**Background**

People who read or sit in an armchair want a small table beside it. Most of the day it holds a lamp or a cup and should take little floor. At tea time it must hold a tray. We need an occasional table that opens out for this, in the manner of an English joined stool, to stand among traditional country furniture.

**Goals**

- Height between 400 and 500 mm, to suit a low armchair.
- Shut: no more than 650 mm long, and no more than 350 mm deep at any height.
- Open: a level top at least 500 mm each way. It then stands where people walk, so its corners must not stick out square.
- One person opens and shuts it with two hands, without reaching beneath the top and without loose parts. No step may need more than 20 N at the edge.
- The open and shut positions are found by feel, against definite stops.
- No metal shows from the front or from above.

**Constraints**

- It carries 300 N spread evenly over the top, open or shut.
- 50 N pressed down anywhere on the open edge must not tip it.
- People will carry it by its top, so it must hold together when lifted that way and weigh no more than 10 kg.
- It lives in heated rooms, dry in winter and damper in summer, and must work all year without adjustment.
- Volume is 400 tables a year, made in small batches.

---

**What holds the leaves up**

The shut table is narrow and the open one is roughly square, so two leaves need support that appears only when they are raised.

Pull-out slides would fit: in about 200 mm of depth, a 200 mm slide can come out 100 mm and keep 100 mm inside. But the user must reach under the top to draw them. Gate legs would widen the stance, which helps against tipping, but they add two legs and the same reach beneath.

I turn the whole top instead. The frame is 447 mm long and 167 mm deep at its head. Shut, it runs along the top. After a quarter turn it lies across both hinge lines, which are 101 mm from the middle, and reaches 122 mm under each 190 mm leaf. The hands stay on the leaves throughout. The price is that both leaves must be lifted together.

The frame's corners sweep a circle of 238 mm radius. The hinges are centred 250 mm out, and the nearest corner of a flap is 241 mm from the pivot, so steel never passes over the frame.

**Feet wide enough for 50 N at the edge**

Open, the top reaches 290 mm from the middle, across the narrow way of the frame. About 11 litres of oak and 0.4 kg of fittings give a table of about 8.5 kg, or 83 N.

Upright legs have to stand between the hanging leaves. Even if they filled the whole 202 mm between the hinge pins, the table would tip at 83 × 101 / (290 − 101) = 44 N. That fails. Splaying the legs 9 degrees to front and rear puts the edge of the feet 150 mm out, and the tipping load becomes 83 × 150 / (290 − 150) = 89 N. The feet then span 303 mm, inside the 350 mm limit.

The splay has a cost: the leaves cannot hang plumb. Each leans on the legs through two rubber buffers, 4 degrees short of vertical, and its wood stays about 3 mm off the paint.

**A joint that hides its hinges**

A plain butt joint leaves an open gap and shows the hinge when the leaf is down. A rule joint covers both. The top has a quarter-round of 12 mm radius under a 4.5 mm shoulder, and the leaf has a cove of 12.8 mm. The hinge pin is at their common centre, 3.5 mm above the underside. Together, 3.5 + 12 + 4.5 mm sets the panel thickness at 20 mm.

A level leaf stands 0.7 mm from the shoulder. It can therefore rise another 2.4 degrees before its lip butts, which lets the frame slide under it. A ramp of 3 mm in 30 mm beneath the leaf leads a sagging one up onto the frame. The leaf's outer corners are clipped 73 mm each way, so the open top has no square corners.

**A pivot that follows the seasons**

An M8 x 65 coach bolt, cut to 59 mm, hangs from an oak cleat under the top and turns in two plastic bushes in a bridge between the long aprons. Its head is trapped between cleat and top, and its square neck is keyed in a slot. The panels rest directly on the upper edges of aprons and legs; the cleat clears the bridge by 2 mm.

A plain nut set tight would bind or slacken as the oak swells and shrinks. Four light disc springs between thick washers keep the pull steady. They are rated at 23 N at three quarters of their travel, and the self-locking nut is backed off a third of a turn from flat, which leaves 0.42 mm of sprung play.

The preload must stay low, because only the feet keep the frame from turning with the top. The frame weighs about 35 N, more than the preload, and its feet stand about as far from the pivot as the outermost bearing point of the top. At equal friction, the feet hold. With 0.3 at the top they need 0.3 × 73 / 83 = 0.26 on the floor, which a polished one may not give. That must be tried before release; if the feet slip, they need rubber pads, which aren't in the model yet.

Two ears on the cleat meet the inner faces of the long aprons, shut and after 90 degrees. A shove of 100 N at the edge is 29 N m, or about 320 N on each ear at a mean lever of 45 mm. There is no catch; friction holds the open position.

**Oak, sawn, routed and turned**

At 400 tables a year, stock cutters and simple jigs suit the batches. Solid oak takes the rule joint and the moulded rim; veneered board would show its core at both.

- **Top and leaves** are routed from edge-glued panels, underside first, with the grain along the hinges. Recess corners are rounded to the cutter. They are oiled.
- **Legs** are 45 mm square, sawn at 9 degrees at both ends and turned between square blocks. No bead is wider than the square, so nothing is glued on. The thinnest place is 30 mm across.
- **Aprons** (65 x 20 mm) and **stretchers** (44 x 20 mm) are sawn from strip and bored in jigs. The short ones have 9 degree ends.
- **Bridge** (70 x 18 mm) is sawn and drilled. The **cleat** is routed, with its grain along the top's so that they swell together.

The frame is painted sage green, with its bearing edges masked.

Hinges, bolt, bushes, washers, springs, nut, screws, buffers and the 44 beech dowels are bought. The bolt must have a full shank, since that runs in the bushes and guides the springs. Before assembly, 6 mm is sawn off its threaded end and the cut is chamfered.

**Order of assembly**

1. Glue two end frames, each of two legs, a short apron and a short stretcher.
2. Glue the bridge between the long aprons, then join the end frames with these and the long stretchers. Paint.
3. Screw the hinges to the top and leaves, face down, and stick on the buffers.
4. Put the bolt through the cleat and screw the cleat to the top.
5. Press in the bushes, wax the bearing edges and lower the top with the leaves level and the top turned 45 degrees, so that the ears clear the aprons.
6. Fit washer, springs, washer and nut from below. Flatten the springs, then back the nut off a third of a turn.

**Check against the brief**

- **Height:** met, 450 mm.
- **Shut size:** met, 580 mm long and 303 mm deep over the feet.
- **Open size and corners:** met, 580 x 582 mm, clipped.
- **Two hands, no reaching beneath, no loose parts:** met.
- **20 N at the edge:** missed unless the hands carry the leaves. Lifting a leaf takes about 7 N. For turning, the top's 50 N and the springs' 23 N, all placed at the outermost corners with friction 0.3, give 73 × 0.3 × 238 / 290 = 18 N. If the leaves ride on the legs over the 15 degrees next to the shut position, turning exceeds 20 N and the target is missed. The instructions therefore tell the user to carry both leaves level for the first quarter of the turn when opening and the last quarter when shutting, which also keeps their weight off the ramps. Before release, the turn must be measured that way.
- **Definite stops:** met, by ears, buffers and leaf lips.
- **No metal from front or above:** met from above and, when shut, from the front. Missed when open: an eye below the level of the top sees the hinges on its underside. They have no cheap cover, and the model that follows has none, so will the buyer accept them in view from that low? The bolt, cut to 59 mm, ends 1 mm above the aprons' lower edges; at its full 65 mm it would show 5 mm below them. An eye lower than those edges can still see it, so the buyer must be asked about the bolt too.
- **300 N spread:** met. The 50 N edge load is harder on the top's overhang, and gives 50 × 212 / (202 × 20² / 6) = 0.8 MPa. A leg's 96 N, 63 mm out of line at the apron, gives at most 96 × 63 / 2650 = 2.3 MPa where it is thinnest. Oak breaks at about 90 MPa. On one spot more than 192 mm from the middle, across the narrow way of the frame, though, 300 N tips the open table.
- **50 N on the edge:** met, tipping at 89 N. Above about 26 N the top rocks on a long apron until the springs lie flat, and the edge dips about 1.1 mm, more in the dry season.
- **Carried by the top:** met. The frame's 35 N flattens the springs, and it sinks 0.42 mm onto the nut. Lifting the open table by its leaf edges is harder: each leaf pulls on its hinges with (41.5 × 190 − 14 × 95) / 16.5 = 400 N, or 66 N on each of six screws, which hold several times that in oak.
- **Mass:** met, about 8.5 kg.
- **All seasons:** to be tested. I estimate that the springs keep 18 to 24 N through the year.
- **400 a year in small batches:** met, with simple jigs.
- **Joined-stool manner:** met, with turned, splayed legs and a box of stretchers.

design.py (build123d, millimetres) builds the pieces and their assembly, and ends with product, the parts list, where each made piece names the folder of its shop programs. Its other words: bodies: what moves as one, the first standing still; joins: how the copies of a body hold; joints: a tree, each at 0 in the pose drawn; after: joints that move first; holds_by: the pair that keeps a setting, or hand, or load; flexible: thin and springy; stops: copies that meet at the end of a range; order: each copy with the way it comes from, and how far; show: about six seconds of the product at work; carries: the load of its use; yearly: how many are made in a year; spec: the ratings, loads, sizes and flows of such a product.

FILE: design.py
"""Swivel-top drop-leaf table: an oiled oak top that turns on a painted frame with splayed, turned legs."""
import math

from build123d import *


# Top and leaves
HEIGHT = 450
LENGTH = 580
LEAF_W = 190
PANEL_T = 20
JOINT_Y = 101  # shoulder of the rule joint, over the hinge pin
RULE_R = 12
COVE_R = 12.8
BUTT_GAP = 0.7  # between the level leaf and the shoulder, so that the leaf can rise a little above level
CLIP = 73  # the leaf's corners, each way
RIM_W, RIM_STEP, RIM_DROP, RIM_R = 16, 1.5, 14, 40  # thumbnail moulding
EASE = 1.5  # chamfer round the undersides
RAMP_W, RAMP_H = 30, 3  # under the leaf, beside the cove: it leads a sagging leaf up onto the frame
BUFFER_D, BUFFER_TIP, BUFFER_H = 12, 10, 3.5  # stick-on rubber buffers, with which a hanging leaf leans on the legs
BUFFER_Y, BUFFER_SEAT_D, BUFFER_SEAT = 144, 12.4, 0.5  # from the hinge pin, and the seat's size and depth
FRAME_H = HEIGHT - PANEL_T

# Table hinges, 38 x 81 with unequal flaps
HINGE_X = 250  # outside the circle that the frame's corners sweep
HINGE_W, FLAP_T, BARREL_D, PIN_D = 38, 1.8, 6, 2.4
KNUCKLE_PLAY, PIN_PLAY = 0.2, 0.06
SHORT_FLAP, LONG_FLAP = 32, 49
SHORT_HOLES = [(-12.5, 13), (12.5, 13), (0, 26)]
LONG_HOLES = [(-12.5, -30), (12.5, -30), (0, -43)]
SUNK = 0.5  # flaps and screw heads, below the wood
RECESS_W, RECESS_R = 39.5, 3.5
SLOT_W, SLOT_DEPTH = 8, 7.5  # for the barrel
FLAP_RELIEF = 1  # over the long flap, so that the leaf stops on the shoulder and not on its hinges
PIN_Z = SUNK + BARREL_D / 2
RECESS_DEPTH = SUNK + FLAP_T

# Countersunk wood screws: diameter, length, clearance hole, pilot hole
HINGE_SCREW_D, HINGE_SCREW_L, FLAP_HOLE, HINGE_PILOT = 3.5, 15, 3.9, 2.5
BLOCK_SCREW_D, BLOCK_SCREW_L, BLOCK_HOLE, BLOCK_PILOT = 4, 35, 4.5, 2.8
PILOT_DEPTH = 16.5

# Legs; turned sizes are (radius, height along the leg)
LEG = 45
LEG_X, FOOT_Y = 201, 129  # the leg's axis at the floor
SPLAY = 9
ARRIS_R = 2  # on legs and rails
FOOT_CHAMFER = 2
POMMEL = (32, 96.5)  # where the corners of the square begin to be turned off
BEAD_R, BEAD_H, BEADS = 21.5, 9, (113, 135)  # two beads, at these heights
FILLET_R, FILLET_H = 18, 2  # the flat on each side of a bead
SCOTIA_R = 15  # the hollow between the beads
NECK_R, NECK = 15.5, (149, 156)  # the vase rises from its neck through flank and belly to a crease
FLANK, BELLY, CREASE = (19, 177), (22, 195), (16.5, 215)
BALL = (20.5, 228)  # beads and pommel repeat, mirrored, above it
BEAD_HALF = BEAD_H / 2 + FILLET_H
VASE_PITCH = 2 * BALL[1] - CREASE[1] - BEADS[1] - BEAD_HALF  # a second vase stands on the ball, the same way up so that it clears the leaf

# Rails
STRETCHER_H, STRETCHER_T = 44, 20
LONG_STRETCHER_UP = 61  # along the leg
SHORT_STRETCHER_Z = 68
SETBACK = 4  # of long stretchers and short aprons from the legs' outer faces
GROOVE_PITCH, GROOVE_DEPTH = 6.5, 1.3  # a bead between two vee grooves
APRON_H, BOARD_T = 65, 20
INSIDE_Y = 60  # inner face of the long aprons
RAIL_L = 2 * LEG_X - LEG
APRON_Z = FRAME_H - APRON_H / 2

# Fluted beech dowels, 8 x 40
DOWEL_D, DOWEL_L, FLUTES, FLUTE_R, DOWEL_CHAMFER = 8, 40, 16, 0.4, 1
IN_LEG, IN_APRON_FACE, GLUE_ROOM = 16, 11, 1
STRETCHER_DOWELS, APRON_DOWELS, BRIDGE_DOWELS = (-11, 11), (-20, -2, 16), (-20, 20)

# Swivel
SWIVEL = 90
BRIDGE_W, BRIDGE_T = 70, 18
BRIDGE_CLEAR = 2  # under the cleat: the top's weight lies on legs and aprons alone
STOP_FACE, CLEAT_WAIST = 30, 30  # the cleat's two ears are the stops; it stands well clear of the aprons until they meet
CLEAT_HOLES = [(38, -38), (20, 20), (-38, 38), (-20, -20)]
HEAD_BORE, HEAD_DEPTH = 22, 5  # for the head of a DIN 603 M8 coach bolt
NECK_SLOT, NECK_DEPTH = 8.2, 5.5  # keys its square neck
BOLT_D, BOLT_L, BOLT_THREAD, BOLT_PITCH, BOLT_SHANK = 8, 59, 16, 1.25, 7.95  # an M8 x 65 with 6 mm cut off its thread, to end above the aprons' lower edges; the full shank runs in both bushes and guides the disc springs
BOLT_HEAD_D, BOLT_HEAD_H, BOLT_NECK_H = 20, 4.5, 5
BUSH_D, BUSH_L, FLANGE_D, FLANGE_T, BUSH_HOLE = 10, 7.5, 15, 1, 9.9  # one is pressed into each face of the bridge
WASHER_D, WASHER_HOLE, WASHER_T = 21, 8.4, 4  # DIN 7349; the lower one spans the run-out of the bolt's thread
DISCS, DISC_D, DISC_HOLE, DISC_T, DISC_FREE = 4, 15.8, 8.2, 0.25, 0.55  # light disc springs, as sold to preload a 625 bearing, stacked alternately; elastic even when flat
END_PLAY = BOLT_PITCH / 3  # the nut is backed off a third of a turn from the flat discs; the top lifts no further
DISC_H = DISC_T + END_PLAY / DISCS
NUT_AF, NUT_HEX_H, NUT_COLLAR_D, NUT_H = 13, 6.8, 12, 9.2  # ISO 7040 M8
BRIDGE_Z = FRAME_H - BOARD_T - BRIDGE_CLEAR - BRIDGE_T / 2
STACK_Z = BRIDGE_Z - BRIDGE_T / 2 - FLANGE_T - WASHER_T
NUT_Z = STACK_Z - DISCS * DISC_H - WASHER_T

SLOPE = math.tan(math.radians(SPLAY))
LEG_ACROSS = LEG / math.cos(math.radians(SPLAY))
DOWN = (Align.CENTER, Align.CENTER, Align.MAX)
UP = (Align.CENTER, Align.CENTER, Align.MIN)


def leg_y(z):
    """How far a leg's axis stands from the middle at that height."""
    return FOOT_Y - z * SLOPE


def between_legs(z):
    """Half the length of a short rail at that height."""
    return leg_y(z) - LEG_ACROSS / 2


def leaf_swing():
    """The angle through which a leaf drops until its buffers lean on the upper vases of the legs."""
    rise, fall = BELLY[1] - FLANK[1], BELLY[0] - FLANK[0]
    radius = (rise**2 + fall**2) / (2 * fall)
    centre = (LEAN * Pos(0, radius - BELLY[0], BELLY[1] + VASE_PITCH)).position
    out, down = -centre.Y - JOINT_Y, FRAME_H + PIN_Z - centre.Z
    return 90 - math.degrees(math.atan2(out, down) + math.asin((radius + PIN_Z + BUFFER_H - BUFFER_SEAT) / math.hypot(out, down)))


# Places at the front or left; half a turn about the pivot gives the copy opposite. A leg's hand is as seen from its own long side
HALVES = (Rot(0, 0, 0), Rot(0, 0, 180))
LEAN = Pos(0, -FOOT_Y, 0) * Rot(-SPLAY, 0, 0)
LEFT_LEG_AT, RIGHT_LEG_AT = Pos(-LEG_X, 0, 0) * LEAN, Pos(LEG_X, 0, 0) * LEAN
LONG_STRETCHER_AT = LEAN * Pos(0, SETBACK + STRETCHER_T / 2 - LEG / 2, LONG_STRETCHER_UP)
SHORT_STRETCHER_AT = Pos(-LEG_X, 0, SHORT_STRETCHER_Z) * Rot(0, 0, -90)
LONG_APRON_AT = Pos(0, -INSIDE_Y - BOARD_T / 2, APRON_Z)
SHORT_APRON_AT = Pos(-LEG_X - LEG / 2 + SETBACK + BOARD_T / 2, 0, APRON_Z) * Rot(0, 0, -90)
BRIDGE_AT = Pos(0, 0, BRIDGE_Z)
TOP_AT = Pos(0, 0, FRAME_H)
SWING = leaf_swing()  # from hanging to level
FULL_SWING = SWING + math.degrees(math.asin(BUTT_GAP / (PANEL_T - PIN_Z)))  # until the lip meets the shoulder
JOINT_AT = TOP_AT * Pos(0, -JOINT_Y, 0)
LEAF_AT = JOINT_AT * Pos(0, 0, PIN_Z) * Rot(SWING, 0, 0) * Pos(0, 0, -PIN_Z)
HINGES = [Pos(x, 0, SUNK) for x in (-HINGE_X, HINGE_X)]
LEAF_OUTLINE = [(-LENGTH / 2, -BUTT_GAP), (-LENGTH / 2, CLIP - LEAF_W), (CLIP - LENGTH / 2, -LEAF_W),
                (LENGTH / 2 - CLIP, -LEAF_W), (LENGTH / 2, CLIP - LEAF_W), (LENGTH / 2, -BUTT_GAP)]
BUFFERS = [(x, -BUFFER_Y) for x in (-LEG_X, LEG_X)]
EAR = [(INSIDE_Y - STOP_FACE, -INSIDE_Y), (INSIDE_Y, -INSIDE_Y), (INSIDE_Y, STOP_FACE - INSIDE_Y)]  # one face stops the top shut, the next one open
CLEAT_OUTLINE = [(s * x, s * y) for s in (1, -1) for x, y in [*EAR, (CLEAT_WAIST, CLEAT_WAIST)]]

# Screws, as (x, y) on the underside of their panel
TOP_HINGE_SCREWS = [(s * (x + u), s * (v - JOINT_Y)) for s in (1, -1) for x in (-HINGE_X, HINGE_X) for u, v in SHORT_HOLES]
LEAF_HINGE_SCREWS = [(x + u, v) for x in (-HINGE_X, HINGE_X) for u, v in LONG_HOLES]


def seat(x, y, z, way):
    """Where a dowel crosses its joint, with z pointing into the rail's end."""
    return Plane((x, y, z), z_dir=way).location


# Dowel seats in each rail's own coordinates: first the end at -x, then the one at +x
LONG_STRETCHER_SEATS = [seat(s * RAIL_L / 2, 0, z, (-s, 0, 0)) for s in (-1, 1) for z in STRETCHER_DOWELS]
LONG_APRON_SEATS = [seat(s * RAIL_L / 2, 0, z, (-s, 0, 0)) for s in (-1, 1) for z in APRON_DOWELS]
SHORT_STRETCHER_SEATS = [seat(s * between_legs(SHORT_STRETCHER_Z + z), 0, z, (-s, 0, 0)) for s in (-1, 1) for z in STRETCHER_DOWELS]
SHORT_APRON_SEATS = [seat(s * between_legs(APRON_Z + z), 0, z, (-s, 0, 0)) for s in (-1, 1) for z in APRON_DOWELS]
BRIDGE_SEATS = [seat(x, s * INSIDE_Y, 0, (0, -s, 0)) for s in (-1, 1) for x in BRIDGE_DOWELS]
RAILS = {"Short stretcher": (SHORT_STRETCHER_AT, SHORT_STRETCHER_SEATS), "Short apron": (SHORT_APRON_AT, SHORT_APRON_SEATS),
         "Long stretcher": (LONG_STRETCHER_AT, LONG_STRETCHER_SEATS), "Long apron": (LONG_APRON_AT, LONG_APRON_SEATS)}
FRAME_DOWELS = [(f"{rail}-{k}", half * place * s) for rail, (place, seats) in RAILS.items() for k, half in enumerate(HALVES, 1) for s in seats]
APRON_FACE_SEATS = [LONG_APRON_AT.inverse() * BRIDGE_AT * s for s in BRIDGE_SEATS if s.position.Y < 0]
LEG_BORE, RAIL_BORE = IN_LEG + GLUE_ROOM, DOWEL_L - IN_LEG + GLUE_ROOM
FACE_BORE, BRIDGE_BORE = IN_APRON_FACE + GLUE_ROOM, DOWEL_L - IN_APRON_FACE + GLUE_ROOM


def leg_at(place):
    """The leg that a dowel at that place goes into."""
    x, y, _ = place.position
    return f"{'Left' if x * y > 0 else 'Right'} leg-{1 if y < 0 else 2}"


def leg_seats(hand):
    place = LEFT_LEG_AT if hand == "Left" else RIGHT_LEG_AT
    return [place.inverse() * s for _, s in FRAME_DOWELS if leg_at(s) == f"{hand} leg-1"]


def rim_curve():
    """The thumbnail's arc, as (distance out from the panel's edge, height)."""
    with BuildLine(mode=Mode.PRIVATE) as curve:
        RadiusArc((-RIM_W, PANEL_T - RIM_STEP), (0, PANEL_T - RIM_DROP), RIM_R)
    return curve.edge()


def rim_waste(start, end):
    """What the moulding takes off a panel's edge, which has the wood on its left."""
    along = (Vector(end) - Vector(start)).normalized()
    with BuildPart(mode=Mode.PRIVATE) as waste:
        with BuildSketch(Plane(start, x_dir=(along.Y, -along.X, 0), z_dir=-along)):
            with BuildLine():
                add(rim_curve())
                Polyline((0, PANEL_T - RIM_DROP), (0, PANEL_T), (-RIM_W, PANEL_T), (-RIM_W, PANEL_T - RIM_STEP))
            make_face()
        extrude(amount=LENGTH, both=True)
    return waste.part


def make_top():
    nose = JOINT_Y + RULE_R  # the blank is two boards glued edge to edge, grain along x; drawn as one
    with BuildPart() as top:
        with BuildSketch(Plane.YZ):
            with BuildLine():
                Polyline((0, 0), (nose, 0), (nose, PIN_Z))
                CenterArc((JOINT_Y, PIN_Z), RULE_R, 0, 90)
                Polyline((JOINT_Y, PIN_Z + RULE_R), (JOINT_Y, PANEL_T), (0, PANEL_T))
                mirror(about=Plane.YZ)
            make_face()
        extrude(amount=LENGTH / 2, both=True)
        chamfer(top.edges().group_by(Axis.Z)[0], EASE)
        for s in (-1, 1):
            add(rim_waste((s * LENGTH / 2, -s * nose), (s * LENGTH / 2, s * nose)), mode=Mode.SUBTRACT)
        with BuildSketch():
            with GridLocations(2 * HINGE_X, 2 * JOINT_Y, 2, 2):
                RectangleRounded(RECESS_W, 2 * (SHORT_FLAP + RECESS_R), RECESS_R)
        extrude(amount=RECESS_DEPTH, mode=Mode.SUBTRACT)
        with BuildSketch():
            with GridLocations(2 * HINGE_X, 2 * nose, 2, 2):
                Rectangle(RECESS_W, 2 * RULE_R)
        extrude(amount=RECESS_DEPTH + FLAP_RELIEF, mode=Mode.SUBTRACT)
        with BuildSketch():
            with GridLocations(2 * HINGE_X, 2 * JOINT_Y, 2, 2):
                SlotCenterToCenter(RECESS_W, SLOT_W)
        extrude(amount=SLOT_DEPTH, mode=Mode.SUBTRACT)
        with Locations(*TOP_HINGE_SCREWS):
            Hole(HINGE_PILOT / 2, PILOT_DEPTH)
        with Locations(*CLEAT_HOLES):
            Hole(BLOCK_PILOT / 2, PILOT_DEPTH)
    return top.part


def make_leaf():
    """Drawn raised, with the hinge pin over the x axis."""
    with BuildPart() as leaf:
        with BuildSketch():
            Polygon(*LEAF_OUTLINE, align=None)
        extrude(amount=PANEL_T)
        chamfer(leaf.edges().group_by(Axis.Z)[0], EASE)
        with BuildSketch(Plane.YZ):
            with Locations((0, PIN_Z)):
                Circle(COVE_R)
                Rectangle(2 * COVE_R, PIN_Z, align=(Align.CENTER, Align.MAX))
            Polygon((-COVE_R - RAMP_W, 0), (-COVE_R, 0), (-COVE_R, RAMP_H), align=None)
        extrude(amount=LENGTH, both=True, mode=Mode.SUBTRACT)
        for start, end in zip(LEAF_OUTLINE, LEAF_OUTLINE[1:]):
            add(rim_waste(start, end), mode=Mode.SUBTRACT)
        with BuildSketch():
            with GridLocations(2 * HINGE_X, 0, 2, 1):
                RectangleRounded(RECESS_W, 2 * (LONG_FLAP + RECESS_R), RECESS_R)
        extrude(amount=RECESS_DEPTH, mode=Mode.SUBTRACT)
        with Locations(*LEAF_HINGE_SCREWS):
            Hole(HINGE_PILOT / 2, PILOT_DEPTH)
        with Locations(*BUFFERS):
            Hole(BUFFER_SEAT_D / 2, BUFFER_SEAT)
    return leaf.part


def turning():
    """The outline between the leg's two square blocks, as (radius, height)."""
    with BuildLine(mode=Mode.PRIVATE) as outline:
        Line(POMMEL, (FILLET_R, BEADS[0] - BEAD_HALF))
        for h in BEADS:
            Line((FILLET_R, h - BEAD_HALF), (FILLET_R, h - BEAD_H / 2))
            ThreePointArc((FILLET_R, h - BEAD_H / 2), (BEAD_R, h), (FILLET_R, h + BEAD_H / 2))
            Line((FILLET_R, h + BEAD_H / 2), (FILLET_R, h + BEAD_HALF))
        ThreePointArc((FILLET_R, BEADS[0] + BEAD_HALF), (SCOTIA_R, sum(BEADS) / 2), (FILLET_R, BEADS[1] - BEAD_HALF))
        mirror(about=Plane.XZ.offset(-BALL[1]))
        ThreePointArc(CREASE, BALL, (CREASE[0], 2 * BALL[1] - CREASE[1]))
        for up, start_r, end_r in ((0, FILLET_R, CREASE[0]), (VASE_PITCH, CREASE[0], FILLET_R)):
            flank, belly = (FLANK[0], FLANK[1] + up), (BELLY[0], BELLY[1] + up)
            neck = Line((NECK_R, NECK[0] + up), (NECK_R, NECK[1] + up))
            TangentArc(neck @ 0, (start_r, BEADS[1] + BEAD_HALF + up), tangent=(0, -1))
            TangentArc(neck @ 1, flank, tangent=(0, 1))
            TangentArc(belly, flank, tangent=(0, -1))
            TangentArc(belly, (end_r, CREASE[1] + up), tangent=(0, 1))
    return outline.wire()


def make_leg(hand):
    """Upright about its own axis; foot and head are cut level for the splay."""
    floor = Plane(Rot(SPLAY, 0, 0))
    with BuildPart() as leg:
        Box(LEG, LEG, 2 * HEIGHT)
        split(bisect_by=floor, keep=Keep.TOP)
        split(bisect_by=floor.offset(FRAME_H), keep=Keep.BOTTOM)
        chamfer(leg.faces().sort_by(Axis.Z)[0].edges(), FOOT_CHAMFER)
        with BuildSketch():
            RectangleRounded(LEG, LEG, ARRIS_R)
        extrude(amount=HEIGHT, both=True, mode=Mode.INTERSECT)
        with BuildSketch(Plane.XZ):
            with BuildLine():
                add(turning())
                Line(POMMEL, (POMMEL[0], 2 * BALL[1] - POMMEL[1]))
            make_face()
        revolve(axis=Axis.Z, mode=Mode.SUBTRACT)
        with Locations(*leg_seats(hand)):
            Hole(DOWEL_D / 2, LEG_BORE)
    return leg.part


def make_left_leg():
    return make_leg("Left")


def make_right_leg():
    return make_leg("Right")


def make_rail(thickness, height, length, mitre, seats):
    """Along x, with its outer face at -y and its ends bored for dowels."""
    with BuildPart(mode=Mode.PRIVATE) as rail:
        with BuildSketch(Plane.YZ):
            RectangleRounded(thickness, height, ARRIS_R)
        extrude(amount=length, both=True)
        for s in (-1, 1):
            split(bisect_by=Plane((s * length / 2, 0, 0), z_dir=(s, 0, math.tan(math.radians(mitre)))), keep=Keep.BOTTOM)
        with Locations(*seats):
            Hole(DOWEL_D / 2, RAIL_BORE)
    return rail.part


def make_stretcher(length, mitre, seats):
    with BuildPart() as stretcher:
        add(make_rail(STRETCHER_T, STRETCHER_H, length, mitre, seats))
        with BuildSketch(Plane.YZ):
            with Locations(*[(-STRETCHER_T / 2, s * GROOVE_PITCH / 2) for s in (-1, 1)]):
                RegularPolygon(GROOVE_DEPTH, 4)
        extrude(amount=length, both=True, mode=Mode.SUBTRACT)
    return stretcher.part


def make_long_stretcher():
    return make_stretcher(RAIL_L, 0, LONG_STRETCHER_SEATS)


def make_short_stretcher():
    return make_stretcher(2 * between_legs(SHORT_STRETCHER_Z), SPLAY, SHORT_STRETCHER_SEATS)


def make_long_apron():
    with BuildPart() as apron:
        add(make_rail(BOARD_T, APRON_H, RAIL_L, 0, LONG_APRON_SEATS))
        with Locations(*APRON_FACE_SEATS):
            Hole(DOWEL_D / 2, FACE_BORE)
    return apron.part


def make_short_apron():
    return make_rail(BOARD_T, APRON_H, 2 * between_legs(APRON_Z), SPLAY, SHORT_APRON_SEATS)


def make_bridge():
    with BuildPart() as bridge:
        Box(BRIDGE_W, 2 * INSIDE_Y, BRIDGE_T)
        Hole(BUSH_HOLE / 2)
        with Locations(*BRIDGE_SEATS):
            Hole(DOWEL_D / 2, BRIDGE_BORE)
    return bridge.part


def make_cleat():
    """Screwed up against the top, which lies on z = 0. Its grain runs along x like the top's, so that they swell together."""
    with BuildPart() as cleat:
        with BuildSketch():
            Polygon(*CLEAT_OUTLINE, align=None)
        extrude(amount=-BOARD_T)
        CounterBoreHole(BOLT_D / 2, HEAD_BORE / 2, HEAD_DEPTH)
        with BuildSketch():
            SlotCenterToCenter(BOLT_D, NECK_SLOT, rotation=90)
        extrude(amount=-HEAD_DEPTH - NECK_DEPTH, mode=Mode.SUBTRACT)
        with Locations(*[Pos(x, y, -BOARD_T) * Rot(180, 0, 0) for x, y in CLEAT_HOLES]):
            CounterSinkHole(BLOCK_HOLE / 2, BLOCK_SCREW_D, counter_sink_angle=90)
    return cleat.part


def make_flap(reach, holes, knuckles):
    """One half of a table hinge: the countersunk face on z = 0, the barrel above it along x."""
    side, pitch = math.copysign(1, reach), HINGE_W / 3
    with BuildPart(mode=Mode.PRIVATE) as flap:
        with BuildSketch():
            root = side * (BARREL_D / 2 + KNUCKLE_PLAY)
            with Locations((0, (root + reach) / 2)):
                Rectangle(HINGE_W, abs(reach - root))
            with Locations(*[(k * pitch, root / 2) for k in knuckles]):
                Rectangle(pitch - KNUCKLE_PLAY, abs(root))
        extrude(amount=FLAP_T)
        with Locations(*[(k * pitch, 0, BARREL_D / 2) for k in knuckles]):
            Cylinder(BARREL_D / 2, pitch - KNUCKLE_PLAY, rotation=(0, 90, 0))
        with Locations(*[Pos(x, y) * Rot(180, 0, 0) for x, y in holes]):
            CounterSinkHole(FLAP_HOLE / 2, HINGE_SCREW_D, counter_sink_angle=90)
    return flap.part


def make_short_flap():
    with BuildPart() as flap:
        add(make_flap(SHORT_FLAP, SHORT_HOLES, (-1, 1)))
        with Locations((0, 0, BARREL_D / 2)):
            Cylinder(PIN_D / 2, HINGE_W, rotation=(0, 90, 0))
    return flap.part


def make_long_flap():
    with BuildPart() as flap:
        add(make_flap(-LONG_FLAP, LONG_HOLES, (0,)))
        with Locations((0, 0, BARREL_D / 2)):
            Cylinder((PIN_D + PIN_PLAY) / 2, HINGE_W, rotation=(0, 90, 0), mode=Mode.SUBTRACT)
    return flap.part


def make_wood_screw(d, length):
    with BuildPart() as screw:
        with BuildSketch(Plane.XZ):
            Polygon((0, 0), (0, -length), (0.15, -length), (d / 2, 1.2 * d - length), (d / 2, -d / 2), (d, 0), align=None)
        revolve(axis=Axis.Z)
        for turn in (0, 90):
            Box(d, d / 5, d / 3, rotation=(0, 0, turn), align=DOWN, mode=Mode.SUBTRACT)
    return screw.part


def make_dowel():
    with BuildPart() as dowel:
        Cylinder(DOWEL_D / 2, DOWEL_L)
        chamfer(dowel.edges().filter_by(GeomType.CIRCLE), DOWEL_CHAMFER)
        with PolarLocations(DOWEL_D / 2, FLUTES, 180 / FLUTES):
            Cylinder(FLUTE_R, DOWEL_L, mode=Mode.SUBTRACT)
    return dowel.part

def make_pivot_bolt():
    dome = (BOLT_HEAD_D**2 / 4 + BOLT_HEAD_H**2) / (2 * BOLT_HEAD_H)
    with BuildPart() as bolt:
        with Locations((0, 0, BOLT_HEAD_H - dome)):
            Sphere(dome)
        split(bisect_by=Plane.XY, keep=Keep.TOP)
        Box(BOLT_D, BOLT_D, BOLT_NECK_H, align=DOWN)
        Cylinder(BOLT_SHANK / 2, BOLT_L - BOLT_THREAD, align=DOWN)
        with Locations((0, 0, BOLT_THREAD - BOLT_L)):
            Cylinder(BOLT_D / 2, BOLT_THREAD, align=DOWN)
        chamfer(bolt.edges().sort_by(Axis.Z)[0], 0.6 * BOLT_PITCH)
    return bolt.part

def make_bush():
    with BuildPart() as bush:
        Cylinder(FLANGE_D / 2, FLANGE_T, align=UP)
        Cylinder(BUSH_D / 2, BUSH_L - FLANGE_T, align=DOWN)
        Hole(BOLT_D / 2)
    return bush.part


def make_buffer():
    with BuildPart() as buffer:
        Cone(BUFFER_TIP / 2, BUFFER_D / 2, BUFFER_H, align=DOWN)
    return buffer.part


def make_disc_spring():
    """At its fitted height, about its middle, with the outer edge on top."""
    with BuildPart() as disc:
        with BuildSketch(Plane.XZ):
            Polygon((DISC_HOLE / 2, -DISC_H / 2), (DISC_D / 2, DISC_H / 2 - DISC_T),
                    (DISC_D / 2, DISC_H / 2), (DISC_HOLE / 2, DISC_T - DISC_H / 2), align=None)
        revolve(axis=Axis.Z)
    return disc.part


def make_washer():
    with BuildPart() as washer:
        Cylinder(WASHER_D / 2, WASHER_T, align=UP)
        Hole(WASHER_HOLE / 2)
    return washer.part


def make_lock_nut():
    with BuildPart() as nut:
        with BuildSketch():
            RegularPolygon(NUT_AF / 2, 6, major_radius=False)
        extrude(amount=NUT_HEX_H)
        Cylinder(NUT_COLLAR_D / 2, NUT_H, align=UP)
        Hole(BOLT_D / 2)
    return nut.part


if __name__ == "__main__":
    left_leg, right_leg, leaf, buffer = make_left_leg(), make_right_leg(), make_leaf(), make_buffer()
    long_stretcher, short_stretcher = make_long_stretcher(), make_short_stretcher()
    long_apron, short_apron, dowel, washer = make_long_apron(), make_short_apron(), make_dowel(), make_washer()
    short_flap, long_flap, bush, disc_spring = make_short_flap(), make_long_flap(), make_bush(), make_disc_spring()
    hinge_screw, block_screw = make_wood_screw(HINGE_SCREW_D, HINGE_SCREW_L), make_wood_screw(BLOCK_SCREW_D, BLOCK_SCREW_L)
    upward = Rot(180, 0, 0)
    assembly = Compound(children=[
        *[half * LEFT_LEG_AT * left_leg for half in HALVES],  # Left leg
        *[half * RIGHT_LEG_AT * right_leg for half in HALVES],  # Right leg
        *[half * LONG_STRETCHER_AT * long_stretcher for half in HALVES],  # Long stretcher
        *[half * SHORT_STRETCHER_AT * short_stretcher for half in HALVES],  # Short stretcher
        *[half * LONG_APRON_AT * long_apron for half in HALVES],  # Long apron
        *[half * SHORT_APRON_AT * short_apron for half in HALVES],  # Short apron
        BRIDGE_AT * make_bridge(),  # Bridge-1
        *[BRIDGE_AT * side * Pos(0, 0, BRIDGE_T / 2) * bush for side in (Rot(0, 0, 0), upward)],  # Bush
        *[s * Pos(0, 0, DOWEL_L / 2 - IN_LEG) * dowel for _, s in FRAME_DOWELS],  # Dowel
        *[BRIDGE_AT * s * Pos(0, 0, DOWEL_L / 2 - IN_APRON_FACE) * dowel for s in BRIDGE_SEATS],  # Dowel
        TOP_AT * make_top(),  # Top-1
        *[half * LEAF_AT * leaf for half in HALVES],  # Leaf
        *[half * LEAF_AT * Pos(x, y, BUFFER_SEAT) * buffer for half in HALVES for x, y in BUFFERS],  # Buffer
        *[half * JOINT_AT * hinge * short_flap for half in HALVES for hinge in HINGES],  # Hinge short flap
        *[half * LEAF_AT * hinge * long_flap for half in HALVES for hinge in HINGES],  # Hinge long flap
        *[TOP_AT * Pos(x, y, SUNK) * upward * hinge_screw for x, y in TOP_HINGE_SCREWS],  # Hinge screw
        *[half * LEAF_AT * Pos(x, y, SUNK) * upward * hinge_screw for half in HALVES for x, y in LEAF_HINGE_SCREWS],  # Hinge screw
        TOP_AT * make_cleat(),  # Cleat-1
        *[TOP_AT * Pos(x, y, -BOARD_T) * upward * block_screw for x, y in CLEAT_HOLES],  # Block screw
        TOP_AT * Pos(0, 0, -HEAD_DEPTH) * make_pivot_bolt(),  # Pivot bolt-1
        *[Pos(0, 0, z) * washer for z in (STACK_Z, NUT_Z)],  # Steel washer
        *[Pos(0, 0, STACK_Z - (k + 0.5) * DISC_H) * Rot(180 * k, 0, 0) * disc_spring for k in range(DISCS)],  # Disc spring
        Pos(0, 0, NUT_Z) * upward * make_lock_nut(),  # Lock nut-1
    ])


def copies(name, first, last):
    return [f"{name}-{k}" for k in range(first, last + 1)]


def put(names, way, travel=60):
    return {"put": names, "from": list(way), "travel": travel}


def dowels(rails, leg):
    """The dowels between that leg and its "Short" or "Long" rails."""
    return [f"Dowel-{k}" for k, (rail, s) in enumerate(FRAME_DOWELS, 1) if rail.startswith(rails) and leg_at(s) == leg]


def end_frame(k, front, rear):
    back = (0, 1, 0)
    return {"group": f"end frame {k}", "steps": [
        {"put": [front]}, put(dowels("Short", front), back), put([f"Short stretcher-{k}", f"Short apron-{k}"], back),
        put(dowels("Short", rear), back), put([rear], back),
        put(dowels("Long", front) + dowels("Long", rear), (1 if k == 1 else -1, 0, 0))]}


def hang_leaf(k):
    out = Plane(HALVES[k - 1] * LEAF_AT).z_dir
    return [put([f"Leaf-{k}"], out), put(copies("Buffer", 2 * k - 1, 2 * k), -out, 25), put(copies("Hinge screw", 7 + 6 * k, 12 + 6 * k), -out, 25)]


BELOW, ABOVE = (0, 0, -1), (0, 0, 1)
BRIDGE_PINS = copies("Dowel", len(FRAME_DOWELS) + 1, len(FRAME_DOWELS) + len(BRIDGE_SEATS))
FRONT_PINS, REAR_PINS = BRIDGE_PINS[:2], BRIDGE_PINS[2:]
LIFTED = {"front leaf": SWING, "rear leaf": SWING}
SAGE = "#b4b891 paint"  # the frame is primed and sprayed once it is glued, with bridge and bearing edges masked; listed with each piece
HINGE = {"bought": "table hinge 38 x 81 x 1.8, steel, flaps 32 and 49, 3 screws a flap", "material": "zinc steel", "finish": "zinc steel"}

product = {
    "name": "Swivel-top drop-leaf table",
    "yearly": 400,
    "pieces": {
        "Top": {"folder": "top", "material": "oak", "finish": "oak"},
        "Leaf": {"folder": "leaf", "material": "oak", "finish": "oak"},
        "Left leg": {"folder": "left_leg", "material": "oak", "finish": SAGE},
        "Right leg": {"folder": "right_leg", "material": "oak", "finish": SAGE},
        "Long stretcher": {"folder": "long_stretcher", "material": "oak", "finish": SAGE},
        "Short stretcher": {"folder": "short_stretcher", "material": "oak", "finish": SAGE},
        "Long apron": {"folder": "long_apron", "material": "oak", "finish": SAGE},
        "Short apron": {"folder": "short_apron", "material": "oak", "finish": SAGE},
        "Bridge": {"folder": "bridge", "material": "oak", "finish": "oak"},
        "Cleat": {"folder": "cleat", "material": "oak", "finish": "oak"},
        "Dowel": {"bought": "wood dowel 8 x 40, beech, fluted", "material": "beech", "finish": "beech", "grams": 1.3},
        "Hinge short flap": {**HINGE, "grams": 21},
        "Hinge long flap": {**HINGE, "grams": 26},
        "Hinge screw": {"bought": f"WOOD {HINGE_SCREW_D}x{HINGE_SCREW_L}"},
        "Block screw": {"bought": f"WOOD {BLOCK_SCREW_D}x{BLOCK_SCREW_L}"},
        "Buffer": {"bought": f"FOOT {BUFFER_D}x{BUFFER_H}"},
        "Bush": {"bought": "flanged plain bush 8 x 10 x 7.5, flange 15, plastic", "material": "filled pa6 with solid lubricant", "finish": "dark grey plastic", "grams": 0.45},
        "Pivot bolt": {"bought": "coach bolt M8 x 65, DIN 603 with full shank, zinc plated, cut to 59", "material": "zinc steel", "finish": "zinc steel", "grams": 29,
                       "threads": [{"male": True, "d": BOLT_D, "pitch": BOLT_PITCH, "from": [0, 0, -BOLT_L], "to": [0, 0, BOLT_THREAD - BOLT_L]}]},
        "Disc spring": {"bought": "disc spring series K, 15.8 x 8.2 x 0.25, 23 N", "material": "spring steel 51CrV4", "finish": "phosphated, dark grey", "grams": 0.28, "flexible": True},
        "Steel washer": {"bought": "thick washer DIN 7349 M8, 21 x 4, zinc steel", "material": "mild steel", "finish": "zinc steel", "grams": 9},
        "Lock nut": {"bought": "ISO7040 M8"},
    },
    "bodies": {
        "frame": ["Left leg-1"],
        "top": ["Top-1", "Cleat-1", "Pivot bolt-1", *copies("Steel washer", 1, 2), *copies("Disc spring", 1, DISCS), "Lock nut-1", *copies("Block screw", 1, 4),
                *copies("Hinge short flap", 1, 4), *copies("Hinge screw", 1, 12)],
        "front leaf": ["Leaf-1", *copies("Buffer", 1, 2), *copies("Hinge long flap", 1, 2), *copies("Hinge screw", 13, 18)],
        "rear leaf": ["Leaf-2", *copies("Buffer", 3, 4), *copies("Hinge long flap", 3, 4), *copies("Hinge screw", 19, 24)],
    },
    "joins": [
        *[[f"Dowel-{k}", piece, "glue"] for k, (rail, s) in enumerate(FRAME_DOWELS, 1) for piece in (rail, leg_at(s))],
        *[[pin, piece, "glue"] for pins, apron in ((FRONT_PINS, "Long apron-1"), (REAR_PINS, "Long apron-2")) for pin in pins for piece in (apron, "Bridge-1")],
        *[[bush, "Bridge-1", "press"] for bush in copies("Bush", 1, 2)],
        *[[buffer, f"Leaf-{k}", "glue"] for k in (1, 2) for buffer in copies("Buffer", 2 * k - 1, 2 * k)],
    ],
    "joints": [
        {"name": "swivel", "type": "hinge", "on": "frame", "moves": "top", "at": [0, 0, BRIDGE_Z], "axis": [0, 0, 1], "range": [0, SWIVEL], "after": LIFTED,
         "holds_by": ["Top-1", "Long apron-1"]},
        {"name": "front leaf", "type": "hinge", "on": "top", "moves": "front leaf", "at": [HINGE_X, -JOINT_Y, FRAME_H + PIN_Z], "axis": [-1, 0, 0],
         "range": [0, FULL_SWING], "holds_by": "hand"},
        {"name": "rear leaf", "type": "hinge", "on": "top", "moves": "rear leaf", "at": [HINGE_X, JOINT_Y, FRAME_H + PIN_Z], "axis": [1, 0, 0],
         "range": [0, FULL_SWING], "holds_by": "hand"},
    ],
    "stops": [
        {"joint": "swivel", "at": 0, "between": ["Cleat-1", "Long apron-1"]},
        {"joint": "swivel", "at": SWIVEL, "between": ["Cleat-1", "Long apron-2"]},
        {"joint": "front leaf", "at": 0, "between": ["Buffer-1", "Left leg-1"]},
        {"joint": "rear leaf", "at": 0, "between": ["Buffer-3", "Left leg-2"]},
        {"joint": "front leaf", "at": FULL_SWING, "between": ["Leaf-1", "Top-1"]},
        {"joint": "rear leaf", "at": FULL_SWING, "between": ["Leaf-2", "Top-1"]},
    ],
    "order": [
        end_frame(1, "Left leg-1", "Right leg-2"),
        end_frame(2, "Right leg-1", "Left leg-2"),
        {"group": "bridge and aprons", "steps": [
            {"put": ["Bridge-1"]}, put(FRONT_PINS, (0, -1, 0)), put(REAR_PINS, (0, 1, 0)),
            put(["Long apron-1"], (0, -1, 0)), put(["Long apron-2"], (0, 1, 0))]},
        {"group": "top and leaves", "steps": [
            {"put": ["Top-1"]},
            *[put([f"Hinge short flap-{k}", f"Hinge long flap-{k}"], BELOW) for k in range(1, 5)],
            put(copies("Hinge screw", 1, 12), BELOW, 25), *hang_leaf(1), *hang_leaf(2),
            {"group": "pivot", "steps": [{"put": ["Cleat-1"]}, put(["Pivot bolt-1"], ABOVE)]},
            put(["@pivot"], BELOW, 200), put(copies("Block screw", 1, 4), BELOW)]},
        {"put": ["@end frame 1"]},
        put(["@bridge and aprons"], (1, 0, 0)), put(copies("Long stretcher", 1, 2), (1, 0, 0)), put(["@end frame 2"], (1, 0, 0)),
        put(["Bush-1"], ABOVE), put(["Bush-2"], BELOW), put(["@top and leaves"], ABOVE, 220),
        *[put([name], BELOW) for name in ("Steel washer-1", *copies("Disc spring", 1, DISCS), "Steel washer-2", "Lock nut-1")],
    ],
    "show": [
        {"move": LIFTED, "seconds": 1.3}, {"move": {"swivel": SWIVEL}, "seconds": 1.6}, {"move": {"swivel": SWIVEL}, "seconds": 0.8},
        {"move": {"swivel": 0}, "seconds": 1.4}, {"move": {"front leaf": 0, "rear leaf": 0}, "seconds": 1.1},
    ],
    "carries": [{"on": ["Top-1"], "newtons": 300}],  # spread evenly, shut or open; on one spot of the open rim 50 N, since about 90 N there tips the table
    "spec": {"size": [LENGTH, None, HEIGHT], "grams": 8500,
             "loads": [{"joint": "swivel", "newton_metres": 30}, {"joint": "front leaf", "newtons": 50}, {"joint": "rear leaf", "newtons": 50},
                       {"on": "Top-1", "newtons": 50, "way": [0, 0, -1], "at": [LENGTH / 2 - RIM_W, 0, HEIGHT]}]},
}
